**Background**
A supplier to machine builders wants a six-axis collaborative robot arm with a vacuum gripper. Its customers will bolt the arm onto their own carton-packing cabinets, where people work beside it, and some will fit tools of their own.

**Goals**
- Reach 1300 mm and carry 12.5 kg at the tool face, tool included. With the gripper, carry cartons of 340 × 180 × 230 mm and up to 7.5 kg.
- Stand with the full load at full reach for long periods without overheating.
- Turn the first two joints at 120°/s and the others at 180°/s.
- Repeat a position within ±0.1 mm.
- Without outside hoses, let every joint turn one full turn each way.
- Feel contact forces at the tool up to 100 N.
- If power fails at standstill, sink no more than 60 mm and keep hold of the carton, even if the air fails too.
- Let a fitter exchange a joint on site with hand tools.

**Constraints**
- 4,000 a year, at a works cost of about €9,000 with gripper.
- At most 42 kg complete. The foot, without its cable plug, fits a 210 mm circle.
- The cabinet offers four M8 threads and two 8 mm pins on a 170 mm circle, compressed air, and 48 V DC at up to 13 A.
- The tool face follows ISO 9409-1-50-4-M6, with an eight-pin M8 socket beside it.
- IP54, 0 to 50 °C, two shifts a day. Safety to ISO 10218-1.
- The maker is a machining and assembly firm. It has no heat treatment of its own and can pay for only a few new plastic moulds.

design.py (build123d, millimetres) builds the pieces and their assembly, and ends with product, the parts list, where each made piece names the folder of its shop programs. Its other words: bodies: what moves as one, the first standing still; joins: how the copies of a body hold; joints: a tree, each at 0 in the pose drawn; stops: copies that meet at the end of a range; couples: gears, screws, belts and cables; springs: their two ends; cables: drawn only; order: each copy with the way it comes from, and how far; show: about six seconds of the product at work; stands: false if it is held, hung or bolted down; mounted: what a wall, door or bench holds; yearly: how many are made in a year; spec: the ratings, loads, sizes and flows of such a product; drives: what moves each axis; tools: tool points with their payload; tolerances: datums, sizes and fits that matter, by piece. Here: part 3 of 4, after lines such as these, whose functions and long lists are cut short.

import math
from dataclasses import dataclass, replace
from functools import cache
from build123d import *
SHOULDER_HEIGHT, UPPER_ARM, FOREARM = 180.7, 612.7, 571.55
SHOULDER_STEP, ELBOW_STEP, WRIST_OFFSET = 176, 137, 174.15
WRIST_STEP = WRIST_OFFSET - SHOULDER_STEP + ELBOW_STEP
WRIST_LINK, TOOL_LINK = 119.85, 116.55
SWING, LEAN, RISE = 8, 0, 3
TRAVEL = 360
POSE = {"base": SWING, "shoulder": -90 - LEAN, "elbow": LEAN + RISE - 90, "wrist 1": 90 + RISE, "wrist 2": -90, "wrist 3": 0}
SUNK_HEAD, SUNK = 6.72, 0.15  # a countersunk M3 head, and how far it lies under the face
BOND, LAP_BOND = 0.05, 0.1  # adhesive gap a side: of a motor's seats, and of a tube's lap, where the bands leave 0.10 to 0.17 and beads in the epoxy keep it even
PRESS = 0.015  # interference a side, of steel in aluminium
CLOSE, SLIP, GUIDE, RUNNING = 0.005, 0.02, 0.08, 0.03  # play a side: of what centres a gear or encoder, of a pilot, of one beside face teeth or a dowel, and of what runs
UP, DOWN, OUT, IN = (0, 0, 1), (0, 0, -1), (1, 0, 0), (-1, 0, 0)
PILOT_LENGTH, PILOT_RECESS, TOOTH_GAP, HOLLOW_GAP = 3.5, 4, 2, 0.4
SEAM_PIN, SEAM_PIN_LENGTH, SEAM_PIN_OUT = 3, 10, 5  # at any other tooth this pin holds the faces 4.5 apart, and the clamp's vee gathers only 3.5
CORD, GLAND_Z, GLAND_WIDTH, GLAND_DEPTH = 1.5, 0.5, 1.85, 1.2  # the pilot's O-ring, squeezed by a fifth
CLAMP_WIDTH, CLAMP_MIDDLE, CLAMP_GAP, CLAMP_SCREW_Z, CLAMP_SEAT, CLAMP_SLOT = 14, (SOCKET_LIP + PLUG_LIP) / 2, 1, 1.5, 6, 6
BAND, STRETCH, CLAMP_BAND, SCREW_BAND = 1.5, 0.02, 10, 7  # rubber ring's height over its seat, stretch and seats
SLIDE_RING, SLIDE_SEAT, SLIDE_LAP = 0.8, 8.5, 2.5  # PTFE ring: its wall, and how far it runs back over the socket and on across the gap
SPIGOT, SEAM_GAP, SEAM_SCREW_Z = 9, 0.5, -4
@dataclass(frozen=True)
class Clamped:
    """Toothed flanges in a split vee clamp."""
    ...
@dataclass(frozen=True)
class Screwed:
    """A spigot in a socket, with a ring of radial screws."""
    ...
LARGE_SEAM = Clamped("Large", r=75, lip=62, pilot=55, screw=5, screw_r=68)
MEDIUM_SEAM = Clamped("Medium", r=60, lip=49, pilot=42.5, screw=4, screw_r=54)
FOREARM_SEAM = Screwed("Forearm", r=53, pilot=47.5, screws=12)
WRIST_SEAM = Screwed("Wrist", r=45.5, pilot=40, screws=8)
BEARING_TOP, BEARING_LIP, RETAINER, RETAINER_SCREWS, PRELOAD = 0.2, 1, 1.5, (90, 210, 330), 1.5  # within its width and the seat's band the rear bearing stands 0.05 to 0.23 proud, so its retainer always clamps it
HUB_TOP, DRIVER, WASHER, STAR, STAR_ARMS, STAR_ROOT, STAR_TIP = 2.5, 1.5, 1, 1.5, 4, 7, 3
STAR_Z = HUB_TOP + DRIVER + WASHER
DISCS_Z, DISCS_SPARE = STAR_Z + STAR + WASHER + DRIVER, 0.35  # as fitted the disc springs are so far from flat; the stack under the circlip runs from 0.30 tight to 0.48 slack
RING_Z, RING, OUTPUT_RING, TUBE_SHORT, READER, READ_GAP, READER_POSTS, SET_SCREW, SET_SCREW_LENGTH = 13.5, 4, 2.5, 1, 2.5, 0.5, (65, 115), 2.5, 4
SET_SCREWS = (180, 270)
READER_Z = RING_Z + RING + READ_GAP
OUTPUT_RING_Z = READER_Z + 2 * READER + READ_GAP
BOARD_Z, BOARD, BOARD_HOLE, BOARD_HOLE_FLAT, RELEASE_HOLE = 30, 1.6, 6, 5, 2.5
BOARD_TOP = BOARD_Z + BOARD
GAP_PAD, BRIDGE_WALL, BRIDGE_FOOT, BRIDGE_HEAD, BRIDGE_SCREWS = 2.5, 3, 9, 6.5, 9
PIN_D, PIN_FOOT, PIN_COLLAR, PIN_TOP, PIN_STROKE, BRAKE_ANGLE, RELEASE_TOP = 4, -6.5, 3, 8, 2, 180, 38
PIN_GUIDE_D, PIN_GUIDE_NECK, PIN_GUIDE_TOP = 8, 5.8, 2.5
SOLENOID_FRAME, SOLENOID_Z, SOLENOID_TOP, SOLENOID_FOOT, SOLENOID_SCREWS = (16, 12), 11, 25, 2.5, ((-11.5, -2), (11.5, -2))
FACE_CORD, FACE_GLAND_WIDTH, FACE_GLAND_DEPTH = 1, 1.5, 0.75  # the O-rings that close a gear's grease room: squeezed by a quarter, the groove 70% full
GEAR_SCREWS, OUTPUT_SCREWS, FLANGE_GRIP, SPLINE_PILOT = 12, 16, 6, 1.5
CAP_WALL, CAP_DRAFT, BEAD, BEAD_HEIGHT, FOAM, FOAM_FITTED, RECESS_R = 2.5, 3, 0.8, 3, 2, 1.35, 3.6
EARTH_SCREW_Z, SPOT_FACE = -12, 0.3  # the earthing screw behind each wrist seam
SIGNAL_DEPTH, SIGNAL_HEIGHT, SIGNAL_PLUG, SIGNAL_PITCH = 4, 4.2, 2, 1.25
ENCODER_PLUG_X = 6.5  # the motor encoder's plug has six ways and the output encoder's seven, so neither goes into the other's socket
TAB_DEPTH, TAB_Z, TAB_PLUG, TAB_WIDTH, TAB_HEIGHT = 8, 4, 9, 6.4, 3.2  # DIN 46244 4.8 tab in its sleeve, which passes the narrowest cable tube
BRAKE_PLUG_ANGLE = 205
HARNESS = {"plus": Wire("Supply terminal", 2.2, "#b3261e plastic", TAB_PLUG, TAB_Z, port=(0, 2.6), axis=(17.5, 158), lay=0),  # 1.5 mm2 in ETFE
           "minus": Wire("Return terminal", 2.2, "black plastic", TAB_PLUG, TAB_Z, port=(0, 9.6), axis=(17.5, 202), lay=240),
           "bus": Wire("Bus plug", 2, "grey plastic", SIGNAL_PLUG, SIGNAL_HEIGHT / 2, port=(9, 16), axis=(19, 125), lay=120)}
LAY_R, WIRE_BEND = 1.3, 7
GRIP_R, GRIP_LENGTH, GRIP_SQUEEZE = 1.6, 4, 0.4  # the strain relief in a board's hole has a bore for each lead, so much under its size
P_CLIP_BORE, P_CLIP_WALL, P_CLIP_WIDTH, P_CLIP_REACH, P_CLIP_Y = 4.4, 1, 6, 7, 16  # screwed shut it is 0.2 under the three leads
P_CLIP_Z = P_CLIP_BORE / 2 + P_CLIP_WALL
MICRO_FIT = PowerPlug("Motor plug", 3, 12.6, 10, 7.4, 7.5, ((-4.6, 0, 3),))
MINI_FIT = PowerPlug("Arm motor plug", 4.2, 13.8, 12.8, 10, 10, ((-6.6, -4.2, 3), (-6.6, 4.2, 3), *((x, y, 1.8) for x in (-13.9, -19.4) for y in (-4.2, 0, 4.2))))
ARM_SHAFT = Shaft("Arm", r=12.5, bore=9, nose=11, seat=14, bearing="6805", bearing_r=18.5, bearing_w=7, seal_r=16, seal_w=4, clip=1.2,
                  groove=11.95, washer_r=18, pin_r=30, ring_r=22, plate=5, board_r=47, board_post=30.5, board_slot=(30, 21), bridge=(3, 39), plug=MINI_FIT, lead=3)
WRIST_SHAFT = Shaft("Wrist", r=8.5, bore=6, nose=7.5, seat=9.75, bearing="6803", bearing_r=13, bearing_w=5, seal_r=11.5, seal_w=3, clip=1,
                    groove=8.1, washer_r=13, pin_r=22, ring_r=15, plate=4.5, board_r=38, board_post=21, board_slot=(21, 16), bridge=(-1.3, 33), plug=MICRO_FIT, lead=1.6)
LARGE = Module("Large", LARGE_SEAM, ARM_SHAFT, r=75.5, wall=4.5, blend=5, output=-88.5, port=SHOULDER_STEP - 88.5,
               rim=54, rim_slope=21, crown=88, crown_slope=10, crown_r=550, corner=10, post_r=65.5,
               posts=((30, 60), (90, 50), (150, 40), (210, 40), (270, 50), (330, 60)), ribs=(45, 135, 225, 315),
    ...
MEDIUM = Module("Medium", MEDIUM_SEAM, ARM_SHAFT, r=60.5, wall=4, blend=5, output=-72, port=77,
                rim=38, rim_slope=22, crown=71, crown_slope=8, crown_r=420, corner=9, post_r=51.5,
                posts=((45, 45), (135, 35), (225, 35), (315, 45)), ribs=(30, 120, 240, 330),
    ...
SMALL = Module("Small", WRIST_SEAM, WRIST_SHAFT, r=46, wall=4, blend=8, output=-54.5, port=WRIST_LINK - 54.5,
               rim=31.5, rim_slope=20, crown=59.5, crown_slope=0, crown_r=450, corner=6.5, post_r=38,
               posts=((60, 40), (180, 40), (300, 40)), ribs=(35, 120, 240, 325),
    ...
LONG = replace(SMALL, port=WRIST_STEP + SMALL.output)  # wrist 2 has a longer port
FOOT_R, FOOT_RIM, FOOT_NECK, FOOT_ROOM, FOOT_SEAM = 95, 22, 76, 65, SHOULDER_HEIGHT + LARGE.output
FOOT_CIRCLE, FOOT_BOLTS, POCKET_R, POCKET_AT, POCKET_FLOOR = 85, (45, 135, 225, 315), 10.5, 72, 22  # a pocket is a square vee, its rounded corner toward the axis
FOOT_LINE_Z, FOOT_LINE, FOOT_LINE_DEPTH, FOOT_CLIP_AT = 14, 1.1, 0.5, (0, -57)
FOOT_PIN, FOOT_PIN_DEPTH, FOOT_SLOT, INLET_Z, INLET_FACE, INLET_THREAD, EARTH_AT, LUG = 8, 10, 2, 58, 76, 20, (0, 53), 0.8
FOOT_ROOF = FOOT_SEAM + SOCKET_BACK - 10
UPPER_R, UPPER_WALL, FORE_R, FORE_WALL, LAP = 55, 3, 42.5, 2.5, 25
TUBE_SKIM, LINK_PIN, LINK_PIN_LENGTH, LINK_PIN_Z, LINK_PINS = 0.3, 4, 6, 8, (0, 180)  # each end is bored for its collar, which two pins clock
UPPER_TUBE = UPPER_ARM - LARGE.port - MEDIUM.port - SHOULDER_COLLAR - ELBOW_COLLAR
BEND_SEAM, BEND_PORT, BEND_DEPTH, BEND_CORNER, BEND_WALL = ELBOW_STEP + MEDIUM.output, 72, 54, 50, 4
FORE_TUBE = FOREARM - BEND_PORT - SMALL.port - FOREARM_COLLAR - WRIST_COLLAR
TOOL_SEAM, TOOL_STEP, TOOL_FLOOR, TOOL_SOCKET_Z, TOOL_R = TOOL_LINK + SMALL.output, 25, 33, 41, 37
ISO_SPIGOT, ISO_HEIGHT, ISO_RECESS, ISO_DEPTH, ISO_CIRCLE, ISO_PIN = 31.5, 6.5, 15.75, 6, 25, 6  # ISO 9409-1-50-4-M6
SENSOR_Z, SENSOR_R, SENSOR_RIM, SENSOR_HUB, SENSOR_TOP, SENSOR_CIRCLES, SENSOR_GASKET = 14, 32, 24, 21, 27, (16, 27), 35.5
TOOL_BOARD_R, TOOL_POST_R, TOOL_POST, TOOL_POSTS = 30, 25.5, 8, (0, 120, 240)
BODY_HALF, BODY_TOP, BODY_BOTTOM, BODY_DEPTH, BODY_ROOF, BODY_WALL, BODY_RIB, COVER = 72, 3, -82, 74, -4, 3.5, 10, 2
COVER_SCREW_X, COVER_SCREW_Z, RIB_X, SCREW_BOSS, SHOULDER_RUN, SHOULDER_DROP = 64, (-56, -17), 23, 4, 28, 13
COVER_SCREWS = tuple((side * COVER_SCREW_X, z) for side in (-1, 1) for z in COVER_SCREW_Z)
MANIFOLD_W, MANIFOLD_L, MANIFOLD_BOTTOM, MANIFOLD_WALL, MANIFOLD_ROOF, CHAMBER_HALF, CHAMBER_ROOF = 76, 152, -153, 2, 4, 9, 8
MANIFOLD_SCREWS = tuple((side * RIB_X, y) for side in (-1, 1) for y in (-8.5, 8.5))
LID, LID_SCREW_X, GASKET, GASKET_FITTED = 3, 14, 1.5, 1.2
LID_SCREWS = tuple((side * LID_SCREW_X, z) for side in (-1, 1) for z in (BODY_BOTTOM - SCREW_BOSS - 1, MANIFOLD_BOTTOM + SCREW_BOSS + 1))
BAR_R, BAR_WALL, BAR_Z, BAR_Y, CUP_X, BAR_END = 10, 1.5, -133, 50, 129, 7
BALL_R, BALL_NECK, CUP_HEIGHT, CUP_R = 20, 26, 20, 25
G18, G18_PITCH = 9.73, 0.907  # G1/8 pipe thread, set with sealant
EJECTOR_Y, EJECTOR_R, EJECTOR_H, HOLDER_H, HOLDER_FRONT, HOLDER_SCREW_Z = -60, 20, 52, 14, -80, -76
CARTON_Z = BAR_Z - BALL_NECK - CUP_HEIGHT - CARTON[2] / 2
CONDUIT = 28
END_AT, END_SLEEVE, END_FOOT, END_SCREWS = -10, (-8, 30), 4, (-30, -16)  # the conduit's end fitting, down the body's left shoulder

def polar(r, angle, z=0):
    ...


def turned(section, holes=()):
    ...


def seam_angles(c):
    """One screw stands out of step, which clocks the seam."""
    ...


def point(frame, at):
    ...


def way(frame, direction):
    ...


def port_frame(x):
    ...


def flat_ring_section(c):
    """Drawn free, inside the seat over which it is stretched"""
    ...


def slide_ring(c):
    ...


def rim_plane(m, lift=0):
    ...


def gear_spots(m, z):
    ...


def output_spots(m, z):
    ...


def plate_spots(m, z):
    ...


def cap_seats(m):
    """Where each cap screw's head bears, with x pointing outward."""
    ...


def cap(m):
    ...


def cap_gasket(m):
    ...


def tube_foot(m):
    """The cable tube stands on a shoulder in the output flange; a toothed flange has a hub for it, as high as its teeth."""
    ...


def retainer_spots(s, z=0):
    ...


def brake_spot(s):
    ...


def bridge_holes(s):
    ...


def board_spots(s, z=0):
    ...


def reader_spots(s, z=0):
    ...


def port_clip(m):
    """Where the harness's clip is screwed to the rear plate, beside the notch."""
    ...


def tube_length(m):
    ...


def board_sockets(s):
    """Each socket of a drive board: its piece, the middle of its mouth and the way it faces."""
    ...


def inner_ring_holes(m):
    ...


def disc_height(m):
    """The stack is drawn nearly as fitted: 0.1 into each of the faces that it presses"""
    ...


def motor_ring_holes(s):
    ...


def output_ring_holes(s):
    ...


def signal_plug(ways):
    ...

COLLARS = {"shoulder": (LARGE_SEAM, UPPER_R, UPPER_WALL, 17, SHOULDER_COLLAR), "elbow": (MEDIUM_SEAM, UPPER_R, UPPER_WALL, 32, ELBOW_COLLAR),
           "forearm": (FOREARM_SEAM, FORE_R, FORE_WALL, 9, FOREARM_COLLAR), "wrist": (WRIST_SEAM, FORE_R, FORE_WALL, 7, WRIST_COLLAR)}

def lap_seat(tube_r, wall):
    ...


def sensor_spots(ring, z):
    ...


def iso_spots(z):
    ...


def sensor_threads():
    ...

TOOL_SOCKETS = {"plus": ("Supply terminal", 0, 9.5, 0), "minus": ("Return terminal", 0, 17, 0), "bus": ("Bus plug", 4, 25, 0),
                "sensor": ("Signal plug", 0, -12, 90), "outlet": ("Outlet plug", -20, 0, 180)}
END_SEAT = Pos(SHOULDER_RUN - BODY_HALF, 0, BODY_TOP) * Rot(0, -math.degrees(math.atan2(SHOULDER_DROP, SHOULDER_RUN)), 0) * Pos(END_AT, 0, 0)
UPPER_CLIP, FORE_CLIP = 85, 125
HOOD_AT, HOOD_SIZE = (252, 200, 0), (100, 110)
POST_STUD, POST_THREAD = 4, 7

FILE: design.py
def make_forearm_slide_ring():
    return slide_ring(FOREARM_SEAM)


def make_forearm_flat_ring():
    return turned(flat_ring_section(FOREARM_SEAM))


def make_wrist_slide_ring():
    return slide_ring(WRIST_SEAM)


def make_wrist_flat_ring():
    return turned(flat_ring_section(WRIST_SEAM))


def make_bus_plug():
    return signal_plug(3)


def make_outlet_plug():
    return signal_plug(8)


def make_large_cap_gasket():
    return cap_gasket(LARGE)


def make_large_cap():
    return cap(LARGE)


def make_medium_cap_gasket():
    return cap_gasket(MEDIUM)


def make_medium_cap():
    return cap(MEDIUM)


def make_small_cap_gasket():
    return cap_gasket(SMALL)


def make_small_cap():
    return cap(SMALL)


# ================================================================ what each piece is
GREY, BLUE, BRIGHT, WHITE, BLACK, STEEL = "#77756f paint", "#9cc3e6 plastic", "aluminium", "#f1ece6 paint", "#121214 paint", "steel"
CAST, BAR = "aluminium A356", "aluminium 6061-T6"
PIECES = {}


def made(name, material, finish, **more):
    PIECES[name] = {"folder": name.lower().replace(" ", "_"), "material": material, "finish": finish, **more}


def bought(name, article, material, finish, grams, **more):
    PIECES[name] = {"bought": article, "material": material, "finish": finish, "grams": grams, **more}


def thread(male, d, pitch, start, end):
    return {"male": male, "d": d, "pitch": pitch, "from": [0, 0, start], "to": [0, 0, end]}


def threads(holes):
    return [{"male": False, "d": h.d, "pitch": h.pitch, "from": h.at, "to": tuple(Vector(h.at) + Vector(h.along) * h.thread)} for h in holes]


for m in (LARGE, MEDIUM, SMALL):
    made(f"{m.name} housing", CAST, GREY)
    made(f"{m.name} cap", "PC-ABS", BLUE)
    made(f"{m.name} cap gasket", "foam", "black rubber")  # closed-cell EPDM, self-adhesive toward the cap
    for name in ("output flange", "front plate", "rear plate"):
        made(f"{m.name} {name}", BAR, BRIGHT)
    made(f"{m.name} motor shaft", "steel C45", STEEL)
    made(f"{m.name} cable tube", "stainless steel 304", "stainless steel")
    gear = f"strain wave reducer unit SHF-{m.gear}-100-2SO, hat type, with Oldham hub and sealed crossed roller bearing"  # it comes with O-rings between its own rings
    motor = f"frameless servo motor {2 * m.stator_r:g} x {m.stack}, 48 V"
    parts = [("flexspline", gear, STEEL), ("circular spline", gear, STEEL), ("wave generator", gear, STEEL), ("roller bearing inner ring", gear, STEEL),
             ("roller bearing outer ring", gear, "blackened steel"), ("stator", motor, "copper"), ("rotor", motor, "blackened steel")]
    for (name, article, finish), grams in zip(parts, m.grams):
        bought(f"{m.name} {name}", article, STEEL, finish, grams)
    count, thick, cone, newtons = m.clutch
    bought(f"{m.name} brake disc spring", f"clutch disc spring washer {2 * m.shaft.washer_r} x {2 * m.shaft.r + 0.2:g} x {thick}, {thick + cone:g} free, {newtons} N at {m.clutch_room / count:.2f}",
           "spring steel", STEEL, round(0.3 * m.shaft.r * thick, 1), flexible=True)
    for name, bore in zip(("brim", "spline"), m.o_rings):
        PIECES[f"{m.name} {name} O-ring"] = {"bought": f"ORING {bore}x{FACE_CORD}"}
    PIECES[f"{m.name} roller bearing inner ring"]["threads"] = threads(inner_ring_holes(m))
    if m.nose_seal:
        inner, outer, width = m.nose_seal
        bought(f"{m.name} nose seal", f"shaft lip seal {2 * inner:g} x {2 * outer:g} x {width} with dust lip", "rubber NBR", "black rubber", round(0.011 * (outer - inner) * outer * width))

for s, scale_ in ((ARM_SHAFT, 2), (WRIST_SHAFT, 1)):
    made(f"{s.name} brake hub", "free-cutting steel 11SMnPb30", STEEL)
    made(f"{s.name} brake star", "spring steel", STEEL)
    made(f"{s.name} pin guide", "alloy steel 42CrMo4", STEEL)  # as sold, 30 HRC
    made(f"{s.name} drive washer", "spring steel", STEEL)
    made(f"{s.name} bearing retainer", "galvanised steel DX51D", "zinc steel")
    made(f"{s.name} heat bridge", "aluminium 6063-T6", BRIGHT)
    bought(f"{s.name} gap pad", f"soft thermal gap pad {s.bridge[1]} x {BRIDGE_WALL + BRIDGE_HEAD} x {GAP_PAD}, 3 W/mK, insulating, self-adhesive", "silicone", "grey rubber", 2.5)
    made(f"{s.name} drive board", "FR4", "green plastic")
    for ring in ("inner", "outer"):
        PIECES[f"{s.name} bearing {ring} ring"] = {"bought": f"BEARING {s.bearing}"}
    bought(f"{s.name} motor seal", f"shaft lip seal {2 * s.r:g} x {2 * s.seal_r:g} x {s.seal_w}", "rubber NBR", "black rubber", scale_)
    bought(f"{s.name} output seal", f"shaft lip seal {2 * s.nose:g} x {2 * s.nose + 6:g} x {s.seal_w}", "rubber NBR", "black rubber", scale_)
    bought(f"{s.name} preload spring", f"wave spring washer for a {2 * s.bearing_r:g} bore, {1 + scale_} free, 20 N at {PRELOAD}", "spring steel", STEEL, 0.4 * scale_, flexible=True)
    bought(f"{s.name} friction washer", f"dry sintered friction washer {2 * s.r:g} x {2 * s.washer_r} x {WASHER}", "sintered bronze", "bronze", 2 * scale_)
    bought(f"{s.name} circlip", f"circlip DIN 471 {2 * s.r:g} x {s.clip}", "spring steel", "blackened steel", scale_, flexible=True)
    bought(f"{s.name} tube bush", f"flanged plain bush {2 * s.tube} x {2 * s.bore} x 7, bronze lined with PTFE", "sintered bronze", "bronze", 1.8 * scale_)
    bought(f"{s.name} cable grommet", f"slit push-in cable grommet for a {2 * s.tube - 2} bore", "rubber NBR", "black rubber", 0.2 * scale_)
    for name, bore, holes in (("motor", s.nose, motor_ring_holes(s)), ("output", s.tube, output_ring_holes(s))):
        bought(f"{s.name} {name} encoder ring", f"magnetic encoder ring {2 * bore:g} x {2 * s.ring_r} on a set-screw hub, absolute", BAR, "dark grey plastic", 7 * scale_, threads=threads(holes))
    bought(f"{s.name} encoder reader", f"absolute encoder read head for a {2 * s.ring_r} ring, 20 bit, SPI", "FR4", "green plastic", 3 * scale_)
for c in (LARGE_SEAM, MEDIUM_SEAM, FOREARM_SEAM, WRIST_SEAM):
    made(f"{c.name} flat ring", "rubber NBR", "black rubber")
    if isinstance(c, Clamped):
        made(f"{c.name} clamp half", "aluminium 7075-T6", BRIGHT)
        PIECES[f"{c.name} O-ring"] = {"bought": f"ORING {c.o_ring}x{CORD}"}
    else:
        made(f"{c.name} slide ring", "PTFE", "white plastic", flexible=True)
made("Wrist 2 housing", CAST, GREY)
made("Elbow bend", CAST, GREY)
made("Foot", CAST, BRIGHT)  # a silver powder coat
for name in ("Shoulder collar", "Elbow collar", "Forearm collar", "Wrist collar", "Tool housing", "Tool flange"):
    made(name, BAR, BRIGHT)
made("Upper arm tube", "aluminium 6063-T6", BRIGHT)
made("Forearm tube", "aluminium 6063-T6", BRIGHT)
made("Brake pin", "alloy steel 42CrMo4", STEEL)
made("Brake spring", "spring steel", STEEL)
made("Tool board", "FR4", "green plastic")
made("Sensor gasket", "foam", "black rubber")  # closed-cell EPDM
made("Gripper body", "aluminium 6063-T6", WHITE)
made("Gripper cover", "aluminium 5052-H32", WHITE)
made("Vacuum manifold", "aluminium 6063-T6", BLACK)
made("Ejector holder", BAR, BLACK)
made("Manifold lid", "aluminium 5052-H32", BLACK)
made("Manifold gasket", "rubber NBR", "black rubber")
made("Crossbar", "aluminium 6063-T6", WHITE)
made("Cup holder", BAR, WHITE)
for name, finish, grams in (("Brake solenoid", "zinc steel", 19), ("Solenoid plunger", STEEL, 2.5)):
    bought(name, "frame push solenoid 16 x 12 x 14, 12 V 4 W, 2 mm stroke, 3 N open and 8 N closed; 3 N closed at its lasting 1.5 W", STEEL, finish, grams)
bought(MICRO_FIT.piece, "Micro-Fit 3.0 socket with keyed plug, 6 ways, 8 A a way", "PA6", "black plastic", 3)
bought(MINI_FIT.piece, "Mini-Fit Plus HCS socket with keyed plug, 6 ways, 13 A a way", "PA6", "white plastic", 7)
bought("Supply terminal", "angled board tab 4.8 x 0.8 with sleeved latching receptacle, 16 A", "brass", "#b3261e plastic", 1)  # the two are of opposite gender, so the leads cannot be swapped
bought("Return terminal", "angled latching board receptacle 4.8 x 0.8 with sleeved tab, 16 A", "brass", "black plastic", 1)
bought("Strain relief", f"slit strain relief grommet for three leads of 2 to 2.2, for a double-D hole {2 * BOARD_HOLE} x {2 * BOARD_HOLE_FLAT} in a {BOARD} panel", "rubber NBR", "black rubber", 0.7)
bought("Harness clip", "cable clamp, P-clip for a 4.6 bundle, M3", "PA6", "white plastic", 0.2)
for name, ways in (("Brake plug", 2), ("Bus plug", 3), ("Signal plug", 6), ("Output signal plug", 7), ("Outlet plug", 8)):
    bought(name, f"JST GH socket with keyed plug, {ways} ways", "PA6", "white plastic", 0.5)
bought("Force sensor", "six-axis force and torque sensor, 100 N, 10 N m, SPI", "aluminium 7075-T6", BRIGHT, 110, threads=threads(sensor_threads()))
bought("Tool socket", "M8 panel socket, 8 pins", "brass", "nickel", 6, threads=[thread(True, 8, 0.5, 0, -9), thread(True, 8, 1, 3, 7)])
bought("Tool plug", "M8 cable plug, 8 pins", "brass", "nickel", 8, threads=[thread(False, 8, 1, 3.5, 7)])
bought("Base socket", "M23 hybrid panel socket, 48 V 28 A", "brass", "nickel", 70, threads=[thread(True, INLET_THREAD, 1.5, 0, -13), thread(True, 23, 1, 12, 24)])
bought("Foot cover", "sealing end cover VK 130 x 12", "rubber NBR", "black rubber", 130)  # a steel cup in a rubber skin
bought("Earth lug", "ring terminal DIN 46234 4-1, tinned", "copper", "nickel", 0.6)
bought("Base plug", "M23 hybrid cable plug, 48 V 28 A", "brass", "nickel", 150, threads=[thread(False, 23, 1, 14, 24)])
bought("Vacuum ejector", "vacuum ejector G1/8 with normally open supply valve, normally closed blow-off valve, non-return valve and pressure switch, 24 V 4 W", "PA6", "#1c1a5c plastic", 120, threads=[thread(True, G18, G18_PITCH, 0, -7)])
bought("Suction cup", "bellows suction cup 50, G1/8", "rubber NBR", "#1f8a3c rubber", 17, threads=[thread(True, G18, G18_PITCH, 0, 7)])  # its nipple is aluminium
bought("Carton", "carton 340 x 180 x 230", "card", "#b58450 card", 220, prop=True)  # only the vacuum holds it to the tool
bought("Upper conduit holder", "conduit clip with strap for a 110 tube", "PA6", "black plastic", 55)
bought("Forearm conduit holder", "conduit clip with strap for an 85 tube", "PA6", "black plastic", 80)
bought("Conduit end fitting", "end fitting with foot for a 28 conduit", "PA6", "black plastic", 13)
bought("Conduit protector", "split protector ring for a 28 conduit", "PA6", "black plastic", 20)
bought("Cable hood", "flanged cable entry hood with four captive M4 screws", "PA6", "black plastic", 95)
for name, length in (("Tool post", TOOL_POST), ("Reader post", READER_Z), ("Board post", BOARD_Z), *((f"Cap post {n}", n) for n in (35, 40, 45, 50, 60))):
    bought(name, f"steel hexagon spacer M3 x {length} + {POST_STUD}, male and female", STEEL, "zinc steel", length / 5, threads=[thread(True, 3, 0.5, 0, -POST_STUD), thread(False, 3, 0.5, length, length - POST_THREAD)])
for d, length in ((3, 6), (3, 10), (3, 20), (3, 30), (4, 8), (4, 10), (4, 12), (4, 16), (4, 25), (4, 35), (4, 50), (5, 16), (5, 30), (5, 40), (6, 12)):
    PIECES[f"Screw M{d}x{length}"] = {"bought": f"ISO4762 M{d}x{length}"}
PIECES |= {"Dowel": {"bought": "ISO2338 6x10"}, "Seam pin": {"bought": f"ISO2338 {SEAM_PIN}x{SEAM_PIN_LENGTH}"}, "Link pin": {"bought": f"ISO2338 {LINK_PIN}x{LINK_PIN_LENGTH}", "finish": "stainless steel"},
           "Seam screw": {"bought": "ISO10642 M3x8"}, "Set screw": {"bought": f"ISO4026 M{SET_SCREW}x{SET_SCREW_LENGTH}"},
           "Cover screw": {"bought": "ISO7380 M3x8", "finish": "stainless steel"}, "Button screw": {"bought": "ISO7380 M3x6", "finish": "stainless steel"}}
PIECES["Screw M4x50"]["finish"] = "stainless steel"

# ================================================================ where the joints stand
FLIP = Rot(180, 0, 0)
J1 = Pos(0, 0, SHOULDER_HEIGHT) * Rot(0, 0, 180 + SWING)
J2 = J1 * port_frame(SHOULDER_STEP) * Rot(0, 0, 180 - LEAN)
J3 = J2 * Pos(UPPER_ARM, 0, 0) * Rot(0, 0, 180)
BEND = J3 * Pos(0, 0, -ELBOW_STEP) * Rot(0, 0, 90 + LEAN + RISE)
J4 = BEND * Pos(FOREARM, 0, 0) * Rot(0, 180, 0)
J5 = J4 * Pos(0, 0, -WRIST_STEP) * Rot(0, 0, 180 + RISE) * Rot(0, -90, 0)
J6 = J5 * Pos(0, 0, -WRIST_LINK) * Rot(0, 0, 90) * Rot(0, -90, 0)
TOOL = J6 * Pos(0, 0, -TOOL_LINK) * Rot(0, 0, -90 - SWING)
GRIPPER_POINT = point(TOOL, (0, 0, CARTON_Z))
WORLD = Location()
TOOL_BOARD_TOP = TOOL_FLOOR + TOOL_POST + BOARD
FOOT_CLIP = Pos(*FOOT_CLIP_AT, FOOT_ROOF) * Rot(0, 0, 90) * FLIP
TOOL_CLIP = TOOL * Rot(0, 0, TOOL_POSTS[0]) * Pos(TOOL_POST_R, 0, TOOL_BOARD_TOP)

# ================================================================ copies, joins and the order of assembly
PLACES, BODIES, JOINS, JOINTS, COUPLES, DRIVES, SPRINGS, STOPS, CABLES, ORDER = {}, {"base": []}, [], [], [], [], [], [], [], []
RATIO = 101


def place(piece, body, *spots):
    """Stands copies of a piece on a body, and gives their names."""
    names = []
    for spot in spots:
        PLACES.setdefault(piece, []).append(spot)
        names.append(f"{piece}-{len(PLACES[piece])}")
    BODIES.setdefault(body, []).extend(names)
    return names


def put(names, frame, side, travel=40):
    return {"put": names, "from": way(frame, side), "travel": travel}


def group(name, steps, frame, side, travel):
    return [{"group": name, "steps": steps}, put([f"@{name}"], frame, side, travel)]


def join(some, others, how):
    JOINS.extend([a, b, how] for a in some for b in others)


def via(body, frame, at, heading):
    return [body, point(frame, at), way(frame, Vector(heading).normalized())]


def backward(run):
    return [[body, at, tuple(-Vector(heading))] for body, at, heading in run[::-1]]


def cable(d, finish, *run):
    CABLES.append({"d": d, "finish": finish, "through": list(run)})


def fit_clip(body, spot):
    """A clip on the harness, and its screw."""
    return place("Harness clip", body, spot), place("Screw M3x6", body, spot * Pos(0, 0, 2 * P_CLIP_WALL))


def through_clip(body, spot, wire):
    x, z, _ = polar(LAY_R, wire.lay)
    return [via(body, spot, (P_CLIP_REACH + x, side * P_CLIP_WIDTH / 2, P_CLIP_Z + z), (0, 1, 0)) for side in (-1, 1)]


def fit_socket(c, seam, body, shell):
    """The steps that give a socket its clocking pin and O-ring, or its earthing screw."""
    if isinstance(c, Screwed):
        return [put(place("Button screw", body, seam * Pos(SPOT_FACE - c.r, 0, EARTH_SCREW_Z) * Rot(0, -90, 0)), seam, IN, 12)]
    pin = place("Seam pin", body, seam * Pos(c.pin_r, 0, PILOT_LENGTH + SEAM_PIN_OUT - SEAM_PIN_LENGTH))
    join(pin, shell, "press")
    return [put(pin, seam, UP, 15), {"put": place(f"{c.name} O-ring", body, seam * Pos(0, 0, GLAND_Z + GLAND_WIDTH / 2)), "in_place": "opened"}]


class Drive:
    """One joint module: its housing rides on link, and its output flange plugs into the seam on body out."""

    def __init__(self, name, m, frame, link, out, seam, shell=None, leads=False):
        self.name, self.m, self.s, self.frame, self.link, self.out, self.seam = name, m, m.shaft, frame, link, out, seam
        self.rotor, self.turned, self.deck = f"{name} rotor", seam * Pos(0, 0, -m.output), frame * Pos(0, 0, m.deck)
        self.housing = place(shell or f"{m.name} housing", link, frame)
        self.steps = [{"put": self.housing}, *fit_socket(m.seam, frame * port_frame(m.port), link, self.housing)]
        axis = {"type": "hinge", "at": point(frame, (0, 0, 0)), "axis": way(frame, UP)}
        JOINTS.append({"name": name, "on": out if leads else link, "moves": link if leads else out, "range": [-TRAVEL - POSE[name], TRAVEL - POSE[name]], **axis})
        JOINTS.append({"name": self.rotor, "on": link, "moves": self.rotor, **axis})
        self.reducer()
        self.motor()
        self.output(-RATIO if leads else RATIO)
        self.brake()
        self.encoders()
        self.solenoid()
        self.electronics()

    def sized(self, piece, body, frame=None):
        return place(f"{self.m.name} {piece}", body, frame or self.frame)

    def stacked(self, piece, body, *heights):
        return place(f"{self.s.name} {piece}", body, *(self.frame * Pos(0, 0, z) for z in heights))

    def on_deck(self, piece, spots):
        return place(piece, self.link, *(self.deck * Pos(*p) for p in spots))

    def from_above(self, *lots):
        return [put(lot, self.frame, UP, 140) for lot in lots]

    def from_below(self, *lots):
        return [put(lot, self.frame, DOWN, 140) for lot in lots]

    def reducer(self):
        """Stator, front plate and gear unit go in from the nose; two guide studs line up the holes."""
        m, s, link = self.m, self.s, self.link
        self.stator, front, flex, outer = (self.sized(piece, link) for piece in ("stator", "front plate", "flexspline", "roller bearing outer ring"))
        inner, self.spline = (self.sized(piece, self.out, self.turned) for piece in ("roller bearing inner ring", "circular spline"))
        seal, spring = place(f"{s.name} motor seal", link, self.frame * Pos(0, 0, m.front_bearing - PRELOAD - 1) * FLIP), self.stacked("preload spring", link, m.front_bearing - PRELOAD)
        ring = self.sized("brim O-ring", link, self.frame * Pos(0, 0, m.front_z + FACE_GLAND_DEPTH / 2))
        screws = place(f"Screw M{m.screw}x{m.screw_lengths[0]}", link, *(self.frame * Pos(*p) * FLIP for p in gear_spots(m, m.race_z + 1)))
        join(self.stator, self.housing, "glue")
        join(seal, front, "press")
        self.steps += [*self.from_below(self.stator), *group(f"{self.name} front plate", [{"put": front}, *self.from_above(seal, spring)], self.frame, DOWN, 140),
                       *self.from_below(ring, flex + inner + outer + self.spline, screws)]

    def motor(self):
        """The bush is pressed in first, while the bare shaft stands on the anvil. A fitting sleeve leads the shaft's flat and groove through the seal."""
        m, s, link = self.m, self.s, self.link
        rear, guide = self.sized("rear plate", link), place(f"{s.name} pin guide", link, self.deck * brake_spot(s))
        self.shaft, magnets = self.sized("motor shaft", self.rotor), self.sized("rotor", self.rotor)
        inner, outer = (self.stacked(f"bearing {ring} ring", body, m.front_bearing, m.rear_bearing) for ring, body in (("inner", self.rotor), ("outer", link)))
        retainer, screws = self.stacked("bearing retainer", link, m.deck + BEARING_TOP), self.on_deck("Button screw", retainer_spots(s, BEARING_TOP + RETAINER))
        bush = self.stacked("tube bush", self.rotor, m.deck + RING_Z + RING)
        join(magnets, self.shaft, "glue")
        join(bush + inner, self.shaft, "press")
        join(guide, rear, "press")
        self.steps += [*group(f"{self.name} shaft", [{"put": self.shaft}, *self.from_above(bush, magnets), *self.from_below([inner[0], outer[0]])], self.frame, UP, 200),
                       *group(f"{self.name} rear plate", [{"put": rear}, *self.from_above(guide, [inner[1], outer[1]], retainer, screws)], self.frame, UP, 140),
                       *self.from_above(self.on_deck("Screw M3x10", plate_spots(m, 0)))]
        DRIVES.append({"joint": self.name, "by": [*self.stator, *magnets], "rated": m.torque[0], "peak": m.torque[1], "speed": m.speed, "brake": True})

    def output(self, ratio):
        m, link, out = self.m, self.link, self.out
        generator, self.flange = self.sized("wave generator", self.rotor), self.sized("output flange", out, self.turned)
        self.tube = self.sized("cable tube", out, self.turned * Pos(0, 0, tube_foot(m)))
        seal, clip = self.stacked("output seal", out, m.spline_z - self.s.seal_w), self.stacked("circlip", self.rotor, m.hub_z - self.s.clip)
        ring = self.sized("spline O-ring", out, self.turned * Pos(0, 0, m.spline_z - FACE_GLAND_DEPTH / 2))
        screws = place(f"Screw M{m.screw}x{m.screw_lengths[1]}", out, *(self.turned * Pos(*p) * FLIP for p in output_spots(m, m.spline_z - FLANGE_GRIP)))
        join(self.tube + seal, self.flange, "press")
        join(clip, self.shaft, "clamp")
        self.steps += self.from_below(generator, clip)
        if m.nose_seal:
            nose_seal = self.sized("nose seal", link, self.frame * Pos(0, 0, m.nose))
            join(nose_seal, self.housing, "press")
            self.steps += self.from_below(nose_seal)
        self.steps += [*group(f"{self.name} output", [{"put": self.flange}, *self.from_above(seal, self.tube, ring)], self.frame, DOWN, 160), *self.from_below(screws)]
        COUPLES.append({"follows": self.rotor, "drive": self.name, "ratio": ratio, "between": [*generator, *self.spline], "unit": True})

    def brake(self):
        """Disc springs squeeze the star and its two linings between two washers that are keyed on the shaft: a slip clutch. The top one's inner edge bears on the circlip."""
        deck, high, self.at = self.m.deck, disc_height(self.m), self.deck * brake_spot(self.s)
        stack = [self.stacked(piece, self.rotor, deck + z) for piece, z in (("brake hub", 0), ("drive washer", HUB_TOP), ("friction washer", STAR_Z - WASHER), ("brake star", STAR_Z),
                                                                            ("friction washer", STAR_Z + STAR), ("drive washer", STAR_Z + STAR + WASHER))]
        stack += [self.sized("brake disc spring", self.rotor, self.deck * Pos(0, 0, DISCS_Z - 0.1 + (k + k % 2) * high) * Rot(180 * (k % 2), 0, 0)) for k in range(self.m.clutch[0])]
        stack.append(self.stacked("circlip", self.rotor, self.m.clip_z))
        join(stack[-1], self.shaft, "clamp")
        slide = f"{self.name} brake pin"
        spring, pin = place("Brake spring", self.link, self.at), place("Brake pin", slide, self.at)
        self.steps += self.from_above(*stack[:3], spring, pin, *stack[3:])
        SPRINGS.append({"copy": spring[0], "from": [self.link, point(self.at, (0, 0, 0))], "to": [slide, point(self.at, (0, 0, PIN_COLLAR))]})

    def encoders(self):
        """Each ring comes off after its set screws, and frees the brake or the output flange."""
        m, s, link = self.m, self.s, self.link
        fast, slow = self.stacked("motor encoder ring", self.rotor, m.deck + RING_Z), self.stacked("output encoder ring", self.out, m.deck + OUTPUT_RING_Z)
        readers = place(f"{s.name} encoder reader", link, *(self.deck * Pos(0, 0, READER_Z + READER) * Rot(0, turn, 0) for turn in (180, 0)))
        lock = lambda body, r, z, a: put(place("Set screw", body, self.deck * Rot(0, 0, a) * Pos(0, 0, z) * port_frame(r + SET_SCREW_LENGTH)), self.frame, polar(1, a), 20)
        self.steps += [*self.from_above(fast), lock(self.rotor, s.nose, RING_Z + RING / 2, SET_SCREWS[0]),
                       *self.from_above(self.on_deck("Reader post", reader_spots(s)), readers[:1], readers[1:], self.on_deck("Screw M3x10", reader_spots(s, READER_Z + 2 * READER)), slow),
                       *(lock(self.out, s.tube - RUNNING, OUTPUT_RING_Z - RING / 2, a) for a in SET_SCREWS)]

    def solenoid(self):
        """Drawn released, as in work: it holds the pin's collar under the star."""
        slide, at = f"{self.name} brake pin", self.at
        solenoid, plunger = place("Brake solenoid", self.link, at), place("Solenoid plunger", slide, at)
        self.steps += self.from_above(solenoid + plunger, place("Screw M3x6", self.link, *(at * Pos(x, y, SOLENOID_FOOT) for x, y in SOLENOID_SCREWS)))
        JOINTS.append({"name": slide, "type": "slide", "on": self.link, "moves": slide, "at": point(at, (0, 0, 0)), "axis": way(at, UP), "range": [0, PIN_STROKE], "holds_by": [*plunger, *solenoid]})  # while it has current
        STOPS.extend({"joint": slide, "at": end, "between": [*plunger, *solenoid]} for end in (0, PIN_STROKE))

    def electronics(self):
        m, s, link, deck = self.m, self.s, self.link, self.deck
        board, guard = self.stacked("drive board", link, m.deck + BOARD_Z), self.on_deck("Strain relief", [(0, 0, BOARD_Z)])
        bridge, pad = self.stacked("heat bridge", link, m.deck), self.stacked("gap pad", link, m.deck + BOARD_Z - GAP_PAD)
        plugs = [place(piece, link, self.socket(use))[0] for use, (piece, *_) in board_sockets(s).items()]
        grommets = place(f"{s.name} cable grommet", self.out, self.frame * Pos(0, 0, tube_foot(m) - 1) * FLIP, self.frame * Pos(0, 0, tube_foot(m) + tube_length(m)))
        clip, clip_screw = fit_clip(link, self.frame * port_clip(m))
        join(grommets, self.tube, "press")
        join(guard, board, "press")
        join(pad, bridge, "glue")
        join(plugs, board, "solder")  # the sockets are soldered; their plugs, drawn in one with them, are latched in last
        self.steps += [*self.from_below(grommets[:1]), put(clip, self.frame, OUT, 60), *self.from_above(clip_screw, grommets[1:]),
                       *self.from_above(bridge, self.on_deck("Screw M3x6", [h.at for h in bridge_holes(s)]), pad, self.on_deck("Board post", board_spots(s)),
                                        [place(f"Cap post {length}", link, deck * Rot(0, 0, angle) * Pos(m.post_r, 0, 0))[0] for angle, length in m.posts]),
                       *group(f"{self.name} board", [{"put": board}, *self.from_above(plugs)], self.frame, UP, 80),
                       *self.from_above(self.on_deck("Screw M3x6", board_spots(s, BOARD_TOP)), guard)]
        coil = point(brake_spot(s), (SOLENOID_FRAME[0] / 2, -3, SOLENOID_TOP - 7))
        for use, start, heading in (("motor encoder", (ENCODER_PLUG_X, s.pin_r + 8, READER_Z + READER / 2), 90), ("output encoder", (-ENCODER_PLUG_X, s.pin_r + 8, READER_Z + 1.5 * READER), 90),
                                    ("brake", coil, BRAKE_PLUG_ANGLE + 30)):
            socket = self.socket(use)
            cable(1.5, "grey plastic", via(link, deck, start, polar(1, heading)), via(link, socket, (SIGNAL_PLUG + 5, 0, -3), UP), via(link, socket, (SIGNAL_PLUG, 0, SIGNAL_HEIGHT / 2), IN))
        for k in (-1, 0, 1):
            start = point(deck.inverse() * self.socket("motor"), (s.plug.reach, k * s.plug.pitch, s.plug.height / 2))
            cable(s.lead, "orange plastic", *self.down_from(start, k * (s.lead + 0.2), 3 * s.lead), via(link, self.frame, (m.stator_r - 2.5, k * (s.lead + 0.2), m.lead_z), IN))

    def socket(self, use):
        _, x, y, angle = board_sockets(self.s)[use]
        return self.deck * Pos(x, y, BOARD_TOP) * Rot(0, 0, angle)

    def down_from(self, start, y, bend):
        """From a plug at the board's slot, down through the rear plate's notch at y."""
        lane = max(start[0] + bend, self.m.cup_r + 3)
        return [via(self.link, self.deck, start, OUT), via(self.link, self.deck, (lane, start[1], start[2] - min(lane - start[0], 15)), DOWN), via(self.link, self.deck, (lane, y, 0), DOWN)]

    def to_port(self, name):
        """From a plug at the board's slot, down to the clip on the rear plate, and round a slack loop toward the side port."""
        wire, m, clip = HARNESS[name], self.m, self.frame * port_clip(self.m)
        x, z, _ = polar(LAY_R, wire.lay)
        start, lane = point(clip.inverse() * self.socket(f"port {name}"), (wire.reach, 0, wire.height)), P_CLIP_REACH + x
        bend, end = WIRE_BEND + LAY_R, P_CLIP_WIDTH / 2
        loop = clip * Pos(lane, end, P_CLIP_Z + z) * Rot(0, m.dip, 0)
        return [via(self.link, clip, start, OUT), via(self.link, clip, (lane + 1, (start[1] + z - end - bend) / 2, start[2] - bend), (0, -0.03 * wire.port[1], -1)),
                via(self.link, clip, (lane, z - end - bend, P_CLIP_Z + bend), DOWN), *through_clip(self.link, clip, wire),
                via(self.link, loop, (WIRE_BEND, WIRE_BEND, 0), OUT), via(self.link, loop, (2 * WIRE_BEND, 0, 0), (0, -1, 0))]

    def to_output(self, name):
        """From a plug beside the board's middle, through the strain relief and down the cable tube, in which the leads run straight, side by side."""
        wire, socket = HARNESS[name], self.socket(f"axis {name}")
        arch = [via(self.link, socket, (wire.axis[0] - GRIP_R - WIRE_BEND, 0, TAB_Z), OUT)] * (wire.height < TAB_Z)
        return [via(self.link, socket, (wire.reach, 0, wire.height), OUT), *arch, via(self.link, self.deck, polar(GRIP_R, wire.lay, BOARD_TOP + TAB_Z - WIRE_BEND), DOWN),
                *(via(self.out, self.frame, polar(LAY_R, wire.lay, z), DOWN) for z in (self.m.deck, tube_foot(self.m)))]

    def mount(self, socket):
        """Plugs the finished module into the socket on its output side."""
        ORDER.extend(group(f"{self.name} module", self.steps, self.frame, UP, 40))
        close_seam(self.m.seam, self.seam, self.out, socket + self.flange)

    def mount_by_port(self, seam):
        ORDER.extend(group(f"{self.name} module", self.steps, self.frame, IN, 40))
        close_seam(self.m.seam, seam, self.link)

    def cover(self):
        m = self.m
        shell, gasket = self.sized("cap", self.link), self.sized("cap gasket", self.link, self.frame * rim_plane(m, FOAM_FITTED - FOAM).location)
        join(gasket, shell, "glue")
        ORDER.extend([*group(f"{self.name} cap", [{"put": shell}, put(gasket, self.frame, DOWN, 70)], self.frame, UP, 70),
                      put(place("Cover screw", self.link, *(self.frame * spot for spot in cap_seats(m))), self.frame, UP, 70)])


def close_seam(c, seam, body, flanges=(), turn=WORLD):
    """Clamp halves or radial screws, then the rings that cover them."""
    if isinstance(c, Clamped):
        middle = seam * Pos(0, 0, CLAMP_MIDDLE) * turn
        sides = [middle, middle * Rot(0, 0, 180)]
        halves = place(f"{c.name} clamp half", body, *sides)
        screws = place(f"Screw M{c.screw}x16", body, *(side * Pos(c.screw_r, CLAMP_SEAT, CLAMP_SCREW_Z) * Rot(-90, 0, 0) for side in sides))
        ORDER.extend(put([name], side, (0, 1, 0), 80) for name, side in zip(halves + screws, sides * 2))
        ring = place(f"{c.name} flat ring", body, middle * Pos(0, 0, CLAMP_WIDTH / 2 - CLAMP_BAND))
        join(halves, flanges, "clamp")
    else:
        screws = place("Seam screw", body, *(seam * Rot(0, 0, a) * Pos(0, 0, SEAM_SCREW_Z) * port_frame(c.step - SUNK) for a in seam_angles(c)))
        ORDER.extend(put([name], seam, polar(1, a), 12) for name, a in zip(screws, seam_angles(c)))
        slide, ring = (place(f"{c.name} {kind} ring", body, seam * Pos(0, 0, z)) for kind, z in (("slide", 0), ("flat", SLIDE_LAP - SCREW_BAND)))
        ORDER.append({"put": slide, "in_place": "opened"})
    ORDER.append({"put": ring, "in_place": "opened"})  # a closed ring: it waits, stretched, on the link beside the seam, and is drawn over it


def link_tube(body, tube, ends, holder, holder_spots):
    """Bonds and pins a collar into each end of a tube; ends gives each collar's name and seam."""
    collars = [place(f"{end.capitalize()} collar", body, seam) for end, seam in ends]
    first = ends[0][1]
    pipe = place(tube, body, first * Pos(0, 0, COLLARS[ends[0][0]][-1]))
    join(collars[0] + collars[1], pipe, "glue")
    holders = place(holder, body, *holder_spots)
    join(holders, pipe, "clamp")  # straps that open and are pulled tight, drawn closed and slid on
    steps = [{"put": pipe}]
    for (end, seam), ring in zip(ends, collars):
        _, r, _, _, length = COLLARS[end]
        steps += [put(holders, first, UP, 420)] * (seam is not first) + [put(ring, seam, DOWN)]
        for spot in (seam * Rot(0, 0, a) * Pos(0, 0, length + LINK_PIN_Z) * port_frame(r - LINK_PIN_LENGTH) for a in LINK_PINS):
            pin = place("Link pin", body, spot)
            join(pin, ring, "press")
            steps.append(put(pin, spot, UP, 12))
    ORDER.extend(group(f"{body} link", steps, first, UP, 40))
    return collars


def build_foot():
    inlet = Pos(0, 0, INLET_Z) * port_frame(INLET_FACE)
    foot = place("Foot", "base", WORLD)
    earth = Pos(*EARTH_AT, FOOT_ROOF) * FLIP
    ORDER.extend([{"put": foot}, *fit_socket(LARGE_SEAM, Pos(0, 0, FOOT_SEAM), "base", foot), *(put(place(piece, "base", inlet), WORLD, OUT) for piece in ("Base socket", "Base plug")),
                  *(put(place(piece, "base", spot), WORLD, DOWN, 90) for piece, spot in (("Earth lug", earth), ("Screw M4x8", earth * Pos(0, 0, LUG)))),
                  *(put(lot, WORLD, DOWN, 90) for lot in (*fit_clip("base", FOOT_CLIP), place("Foot cover", "base", Pos(0, 0, 1.5))))])
    join(["Foot cover-1"], foot, "press")
    return foot


def build_tool_end():
    on = lambda piece, *spots: place(piece, "tool", *(TOOL * Pos(*p) for p in spots or [(0, 0, 0)]))
    top, outlet = TOOL_BOARD_TOP, TOOL * Pos(0, 0, TOOL_SOCKET_Z) * Rot(0, 0, 180) * port_frame(WRIST_SEAM.r - 1)
    board = on("Tool board", (0, 0, top - BOARD))
    plugs = [place(piece, "tool", TOOL * Pos(x, y, top) * Rot(0, 0, angle))[0] for piece, x, y, angle in TOOL_SOCKETS.values()]
    join(plugs, board, "solder")
    lots = [on("Force sensor"), on("Screw M4x12", *sensor_spots(1, SENSOR_RIM - 4.5)), on("Sensor gasket", (0, 0, TOOL_STEP - (FOAM + FOAM_FITTED) / 2)),
            on("Tool housing"), on("Screw M4x12", *sensor_spots(0, TOOL_FLOOR)), on("Tool post", *(polar(TOOL_POST_R, a, TOOL_FLOOR) for a in TOOL_POSTS))]
    steps = [{"put": on("Tool flange")}, *(put(lot, TOOL, UP, 60) for lot in lots), put(place("Tool socket", "tool", outlet), outlet, UP),
             *fit_socket(WRIST_SEAM, TOOL * Pos(0, 0, TOOL_SEAM), "tool", ["Tool housing-1"]),
             *group("tool board", [{"put": board}, put(plugs, TOOL, UP)], TOOL, UP, 40), put(on("Screw M3x6", *(polar(TOOL_POST_R, a, top) for a in TOOL_POSTS[1:])), TOOL, UP),
             *(put(place(piece, "tool", TOOL_CLIP * Pos(0, 0, z)), TOOL, UP) for piece, z in (("Harness clip", 0), ("Cover screw", 2 * P_CLIP_WALL)))]
    ORDER.extend([*group("tool end", steps, TOOL, DOWN, 40), put(place("Tool plug", "tool", outlet), outlet, UP)])
    close_seam(WRIST_SEAM, TOOL * Pos(0, 0, TOOL_SEAM), "tool")

def build_gripper():
    """It is built on the bench, and goes on and off whole."""
    on = lambda piece, *spots: place(piece, "tool", *(TOOL * spot for spot in spots or [WORLD]))
    front, back = (0, -1, 0), (0, 1, 0)
    body, pin, manifold, bars = on("Gripper body"), on("Dowel", Pos(0, ISO_CIRCLE, BODY_ROOF)), on("Vacuum manifold"), on("Crossbar", *(Pos(0, y, BAR_Z) for y in (-BAR_Y, BAR_Y)))
    upper, lower = [{"put": body}, put(pin, TOOL, UP)], [{"put": manifold}, put(bars, TOOL, OUT, 200)]
    join(pin, body, "press")
    join(bars, manifold, "glue")
    for turn, side in ((WORLD, front), (Rot(0, 0, 180), back)):
        face = turn * Pos(0, -BODY_DEPTH / 2, 0) * Rot(90, 0, 0)
        upper += [put(lot, TOOL, side) for lot in (on("Gripper cover", face), on("Cover screw", *(face * Pos(x, z, COVER) for x, z in COVER_SCREWS)))]
        face = turn * Pos(0, -MANIFOLD_L / 2 - GASKET_FITTED, 0) * Rot(90, 0, 0)
        lower += [put(lot, TOOL, side) for lot in (on("Manifold gasket", face * Pos(0, 0, -(GASKET + GASKET_FITTED) / 2)), on("Manifold lid", face),
                                                   on("Screw M3x10", *(face * Pos(x, z, LID) for x, z in LID_SCREWS)))]
    for side, turn in ((-1, 0), (1, 180)):
        holders = on("Cup holder", *(Pos(side * CUP_X, y, BAR_Z) * Rot(0, 0, turn) for y in (-BAR_Y, BAR_Y)))
        JOINS.extend([holder, bar, "glue"] for holder, bar in zip(holders, bars))
        lower += [put(holders, TOOL, (side, 0, 0)), put(on("Suction cup", *(Pos(side * CUP_X, y, BAR_Z - BALL_NECK) for y in (-BAR_Y, BAR_Y))), TOOL, DOWN)]
    lower += [put(on("Ejector holder"), TOOL, UP), put(on("Vacuum ejector", Pos(0, EJECTOR_Y, BODY_BOTTOM)), TOOL, UP, 25)]
    upper += [*group("suction frame", lower, TOOL, DOWN, 80), put(on("Screw M4x12", *(Pos(x, y, BODY_BOTTOM - MANIFOLD_ROOF) * FLIP for x, y in MANIFOLD_SCREWS)), TOOL, DOWN, 85),
              put(on("Screw M4x50", *(Pos(x, HOLDER_FRONT + 1.5, HOLDER_SCREW_Z) * Rot(90, 0, 0) for x in (-RIB_X, RIB_X))), TOOL, front, 60),
              *(put(lot, TOOL * END_SEAT, UP) for lot in (on("Conduit end fitting", END_SEAT), on("Screw M4x10", *(END_SEAT * Pos(0, y, END_FOOT) for y in END_SCREWS))))]
    ORDER.extend([*group("gripper", upper, TOOL, DOWN, 40), put(on("Screw M6x12", *(Pos(*p) * FLIP for p in iso_spots(BODY_ROOF))), TOOL, DOWN, 170)])


def dress():
    """The conduit from the cabinet, up the back of the arm to the gripper, with its hood and protectors. Its slack serves the cell's moves, not the bare arm's whole ranges."""
    upper, fore = UPPER_HOLDERS, FORE_HOLDERS
    rings = [Location(Plane(at, z_dir=heading)) for at, heading in (((-293, 30, 122), (-0.6, 0, 0.8)), ((-295, 25, 263), (0.5, 0.1, 0.85)), ((-80, 90, 68), (-1, -0.3, 0)))]
    ORDER.append(put(place("Cable hood", "base", Pos(*HOOD_AT)), WORLD, UP))
    ORDER.append(put(place("Conduit protector", "shoulder", *rings[:2]) + place("Conduit protector", "base", rings[2]), WORLD, IN))  # they are clipped on the conduit and move with it
    entry, mouth = (via("tool", TOOL * END_SEAT, (x, EJECTOR_Y, END_FOOT / 2), OUT) for x in END_SLEEVE)
    cable(CONDUIT, "black plastic", via("base", WORLD, (240, 216, 42), (-1, 0, 0.4)), via("base", WORLD, (0, 115, 68), (-1, -0.4, 0)), via("base", rings[2], (0, 0, 0), UP), via("shoulder", WORLD, (-195, 55, 70), (-1, -0.3, 0)),
          via("shoulder", rings[0], (0, 0, 0), UP), via("shoulder", rings[1], (0, 0, 0), UP), *(via("upper arm", spot, (UPPER_CLIP, 0, 0), UP) for spot in upper),
          via("upper arm", WORLD, (-196, 62, 865), (-0.25, 0, 1)), via("forearm", WORLD, (-156, 20, 964), (0.85, -0.5, 0)), via("forearm", fore[0], (FORE_CLIP, 0, 0), UP),
          via("forearm", WORLD, (50, -205, 938), (0.8, -0.55, -0.25)), via("forearm", WORLD, (58, -290, 896), (-0.6, -0.7, -0.25)),
          via("forearm", fore[1], (FORE_CLIP, 0, 0), UP), via("wrist 1 link", WORLD, (-95, -495, 820), (-0.2, 0, -1)),
          via("tool", TOOL, (-35, 210, -50), (-0.1, 0, -1)), via("tool", TOOL, (-78, 128, -140), (-0.3, -1, 0)), via("tool", TOOL, (-100, 10, -72), (-0.1, -0.75, 0.6)), entry, mouth)
    top = BODY_BOTTOM + HOLDER_H + EJECTOR_H
    cable(8, "#8fd14f plastic", mouth, via("tool", TOOL, (0, EJECTOR_Y, top + 4), DOWN))
    cable(4, "white plastic", via("tool", TOOL, (-64.5, 0, TOOL_SOCKET_Z), IN), via("tool", TOOL, (-80, -20, 32), (0, -1, -0.4)),
          via("tool", TOOL, (-35, -38, 14), OUT), via("tool", TOOL, (0, EJECTOR_Y + 12, top), DOWN))
    cable(12, "black rubber", via("base", WORLD, (INLET_FACE + 98, 0, INLET_Z), OUT), via("base", WORLD, (HOOD_AT[0] - 62, 110, 50), (-0.5, 1, 0)),
          via("base", WORLD, (HOOD_AT[0] - 32, HOOD_AT[1] - 20, 28), (1, 0.2, -0.3)))


base = Drive("base", LARGE, J1, "shoulder", "base", Pos(0, 0, FOOT_SEAM), leads=True)
shoulder = Drive("shoulder", LARGE, J2, "upper arm", "shoulder", J1 * port_frame(LARGE.port), leads=True)
elbow = Drive("elbow", MEDIUM, J3, "upper arm", "forearm", BEND * Pos(0, 0, BEND_SEAM))
wrist1 = Drive("wrist 1", SMALL, J4, "forearm", "wrist 1 link", J5 * port_frame(LONG.port))
wrist2 = Drive("wrist 2", LONG, J5, "wrist 1 link", "wrist 2 link", J6 * port_frame(SMALL.port), "Wrist 2 housing")
wrist3 = Drive("wrist 3", SMALL, J6, "wrist 2 link", "tool", TOOL * Pos(0, 0, TOOL_SEAM))
UPPER_ENDS = (("shoulder", J2 * port_frame(LARGE.port)), ("elbow", J3 * port_frame(MEDIUM.port)))
FORE_ENDS = (("forearm", BEND * port_frame(BEND_PORT)), ("wrist", J4 * port_frame(SMALL.port)))
UPPER_HOLDERS = [J2 * port_frame(x) * Rot(0, 0, 90) for x in (200, 325)]
FORE_HOLDERS = [BEND * port_frame(x) * Rot(0, 0, turn) for x, turn in ((130, 88), (395, 112))]

base.mount(build_foot())
shoulder.mount(base.housing)
lower_collar, upper_collar = link_tube("upper arm", "Upper arm tube", UPPER_ENDS, "Upper conduit holder", UPPER_HOLDERS)
close_seam(LARGE_SEAM, UPPER_ENDS[0][1], "upper arm", shoulder.housing + lower_collar, FLIP)
ORDER.extend(group("elbow module", elbow.steps, J3, IN, 40))
close_seam(MEDIUM_SEAM, UPPER_ENDS[1][1], "upper arm", elbow.housing + upper_collar, FLIP)
bend_shell = place("Elbow bend", "forearm", BEND)
ORDER.extend(group("elbow bend", [{"put": bend_shell}, *fit_socket(MEDIUM_SEAM, elbow.seam, "forearm", bend_shell)], BEND, DOWN, 40))
close_seam(MEDIUM_SEAM, elbow.seam, "forearm", bend_shell + elbow.flange)
link_tube("forearm", "Forearm tube", FORE_ENDS, "Forearm conduit holder", FORE_HOLDERS)
close_seam(FOREARM_SEAM, FORE_ENDS[0][1], "forearm")
wrist1.mount_by_port(FORE_ENDS[1][1])
wrist2.mount_by_port(wrist1.seam)
wrist3.mount_by_port(wrist2.seam)
build_tool_end()
for joint in (base, shoulder, elbow, wrist1, wrist2, wrist3):
    joint.cover()
build_gripper()
dress()
ORDER.append(put(place("Carton", "tool", TOOL * Pos(14, 0, CARTON_Z)), TOOL, DOWN))

# The harness's leads come finished and tested, and are fed through one by one: each plug passes the narrowest tube beside the other two leads.
# They are gripped on both sides of every joint, by the strain relief in its board and by the clip in the next link, so neither twist nor pull reaches a plug.
# A full turn shortens them by 0.3, which the loop before each clip gives.
TOOL_PLUG_Z = TOOL_BOARD_TOP + SIGNAL_HEIGHT / 2
for name, wire in HARNESS.items():
    (_, x, y, _), lay = TOOL_SOCKETS[name], polar(LAY_R, wire.lay)
    inside = lambda body, seam, heading, z=25: via(body, seam, (*lay[:2], z), heading)
    beside = lambda body, clip, at, heading: via(body, clip * Pos(P_CLIP_REACH + lay[0], 0, P_CLIP_Z + lay[1]), at, heading)
    for run in ([*base.to_output(name), beside("base", FOOT_CLIP, (35, -15, 2), (-1, -0.6, 0)), *through_clip("base", FOOT_CLIP, wire), beside("base", FOOT_CLIP, (25, 32, 6), (1, 0.4, 0.2)),
                 inside("base", Pos(0, 0, INLET_Z) * port_frame(INLET_FACE - 13), UP, 0)],
                [*base.to_port(name), inside("shoulder", J1 * Pos(LARGE.port - 12, 5, 12) * port_frame(0), (1, -0.4, 0.1), 0), *backward(shoulder.to_output(name))],
                [*shoulder.to_port(name), inside("upper arm", UPPER_ENDS[0][1], UP), inside("upper arm", UPPER_ENDS[1][1], DOWN), *backward(elbow.to_port(name))],
                [*elbow.to_output(name), inside("forearm", FORE_ENDS[0][1], UP, 0), inside("forearm", FORE_ENDS[1][1], DOWN, 0), *backward(wrist1.to_port(name))],
                [*wrist1.to_output(name), *backward(wrist2.to_port(name))], [*wrist2.to_output(name), *backward(wrist3.to_port(name))],
                [*wrist3.to_output(name), beside("tool", TOOL_CLIP, (-41, -7, 0), (-0.7, -1, 0.1)), beside("tool", TOOL_CLIP, (-28, -26, 4), OUT),  # a loop: it takes twist, and lets the tool end be drawn off
                 *through_clip("tool", TOOL_CLIP, wire), via("tool", TOOL, (24, 7 + y / 2, TOOL_BOARD_TOP + TAB_Z), (-1, y / 25 - 0.4, 0)),
                 via("tool", TOOL, (x + wire.reach, y, TOOL_BOARD_TOP + wire.height), IN)]):
        cable(wire.d, wire.finish, *run)
cable(1.5, "grey plastic", via("tool", TOOL, (0, 0, SENSOR_TOP), UP), via("tool", TOOL, (0, -1, TOOL_PLUG_Z - 6), UP), via("tool", TOOL, (0, TOOL_SOCKETS["sensor"][2] + SIGNAL_PLUG, TOOL_PLUG_Z), (0, -1, 0)))
cable(2, "grey plastic", via("tool", TOOL, (TOOL_SOCKETS["outlet"][1] - SIGNAL_PLUG, 0, TOOL_PLUG_Z), IN), via("tool", TOOL, (10 - WRIST_SEAM.r, 0, TOOL_SOCKET_Z + 2.5), IN))
cable(3, "#9bc53d plastic", via("base", WORLD, (INLET_FACE - 13, 6, INLET_Z - 3), IN), via("base", WORLD, (EARTH_AT[0] + 14, EARTH_AT[1], FOOT_ROOF - 1.9), IN))


def fits(datum, *seats, faces=()):
    """Each seat: its radius, a height on it, and its band. Each face: a point on it, and how far it may lie off, from the datum."""
    return {"general": "ISO 2768-fH", "datums": [datum, (seats[0][0], 0, seats[0][1])],
            "features": [*({"at": (0, 0, z), "d": 2 * r, "size": size, "ra": 0.8} for r, z, size in seats), *({"at": at, "place": off} for at, off in faces)]}


def seam_fit(c, z, socket):
    if isinstance(c, Clamped):
        return (c.pilot - GUIDE, z + PILOT_LENGTH - 0.8, "h9") if socket else (c.pilot, z + 2, "H9")
    return (c.pilot, z - 7.5, "H7") if socket else (c.pilot - SLIP, z - 7, "h7")


TOLERANCES = {"Foot": fits((FOOT_CIRCLE, 0, 0), seam_fit(LARGE_SEAM, FOOT_SEAM, True)),
              "Elbow bend": fits((MEDIUM_SEAM.bore + 2, 0, BEND_SEAM + PILOT_LENGTH), seam_fit(MEDIUM_SEAM, BEND_SEAM, True)),
              "Tool housing": fits((10, 0, SENSOR_TOP), seam_fit(WRIST_SEAM, TOOL_SEAM, True)),
              "Tool flange": fits((ISO_CIRCLE, 0, 0), (ISO_RECESS, 3, "H7"), (ISO_SPIGOT - 0.01, 3, "h8"))}
for end, (c, tube_r, wall, _, length) in COLLARS.items():
    TOLERANCES[f"{end.capitalize()} collar"] = fits((tube_r - 1, 0, length), seam_fit(c, 0, False), (lap_seat(tube_r, wall) - LAP_BOND, length + LAP - 5, "h8"))
for name, r, wall, length in (("Upper arm tube", UPPER_R, UPPER_WALL, UPPER_TUBE), ("Forearm tube", FORE_R, FORE_WALL, FORE_TUBE)):
    TOLERANCES[name] = fits((r - 1, 0, 0), *((lap_seat(r, wall), z, "H9") for z in (LAP - 5, length - LAP + 5)))
for name, m in (("Large housing", LARGE), ("Medium housing", MEDIUM), ("Small housing", SMALL), ("Wrist 2 housing", LONG)):
    r, x, size = seam_fit(m.seam, m.port, True)
    TOLERANCES[name] = fits((m.gear_r - 2, 0, m.ledge), (m.gear_r + CLOSE, m.front_z, "H6"), (m.stator_r + BOND, m.stack_z, "H7"), (m.stator_r - 1, m.cup_top - 1, "H7"))
    TOLERANCES[name]["features"].append({"at": (x, 0, 0), "d": 2 * r, "size": size})
for m in (LARGE, MEDIUM, SMALL):
    s, (brim_ring, spline_ring) = m.shaft, ((bore + FACE_CORD) / 2 for bore in m.o_rings)
    TOLERANCES[f"{m.name} output flange"] = fits((m.pitch_r, 0, m.spline_z), (m.spline_r + CLOSE, m.spline_z + 1, "H7"), seam_fit(m.seam, m.output, False), (s.tube_seat, tube_foot(m) + 3, "H6"),
                                                 faces=[((spline_ring, 0, m.spline_z - FACE_GLAND_DEPTH), 0.04)])
    TOLERANCES[f"{m.name} cable tube"] = fits((s.tube - 0.7, 0, 0), *((s.tube - RUNNING, z, "js5") for z in (3, tube_length(m) - 2)))
    TOLERANCES[f"{m.name} front plate"] = fits((m.pitch_r, 0, m.front_z), (m.gear_r, m.front_z + 1, "h6"), (s.bearing_r, m.front_top - 3, "H6"), faces=[((brim_ring, 0, m.front_z + FACE_GLAND_DEPTH), 0.04)])
    TOLERANCES[f"{m.name} motor shaft"] = fits((s.r + 0.5, 0, m.rear_bearing), *((s.r, z, [0, 0.011]) for z in (m.front_top - 3, m.rear_bearing + 3)),  # bearing seats; a bearing's bore is 0 to 0.01 under
                                               faces=[((0, s.r - 0.2, m.clip_z + s.clip), 0.03), ((0, s.nose + 0.4, m.deck + RING_Z), 0.05)])
    TOLERANCES[f"{m.name} rear plate"] = fits((m.stator_r + 1, 0, m.deck), (m.stator_r - 1 - CLOSE, m.rear_z + 1, "h6"), (s.bearing_r, m.rear_z + 3, "H7"), faces=[((s.bearing_r - 1, 0, m.rear_bearing), 0.03)])
    TOLERANCES[f"{m.name} rear plate"]["features"].append({"at": polar(s.pin_r, BRAKE_ANGLE, m.deck - 2), "d": PIN_GUIDE_D, "size": "H7"})
for s in (ARM_SHAFT, WRIST_SHAFT):
    TOLERANCES[f"{s.name} pin guide"] = fits((PIN_GUIDE_D / 2 - 0.5, 0, 0), (PIN_GUIDE_D / 2 + PRESS, -2, "js6"), (PIN_D / 2, -2, "H8"))
    TOLERANCES[f"{s.name} brake hub"] = fits((s.seat - 0.4, 0, BEARING_TOP), (s.r + 0.05, HUB_TOP - 1, "H10"), faces=[((s.seat - 0.4, 0, HUB_TOP), 0.02)])


def copies(name, piece):
    return [spot * piece for spot in PLACES[name]]
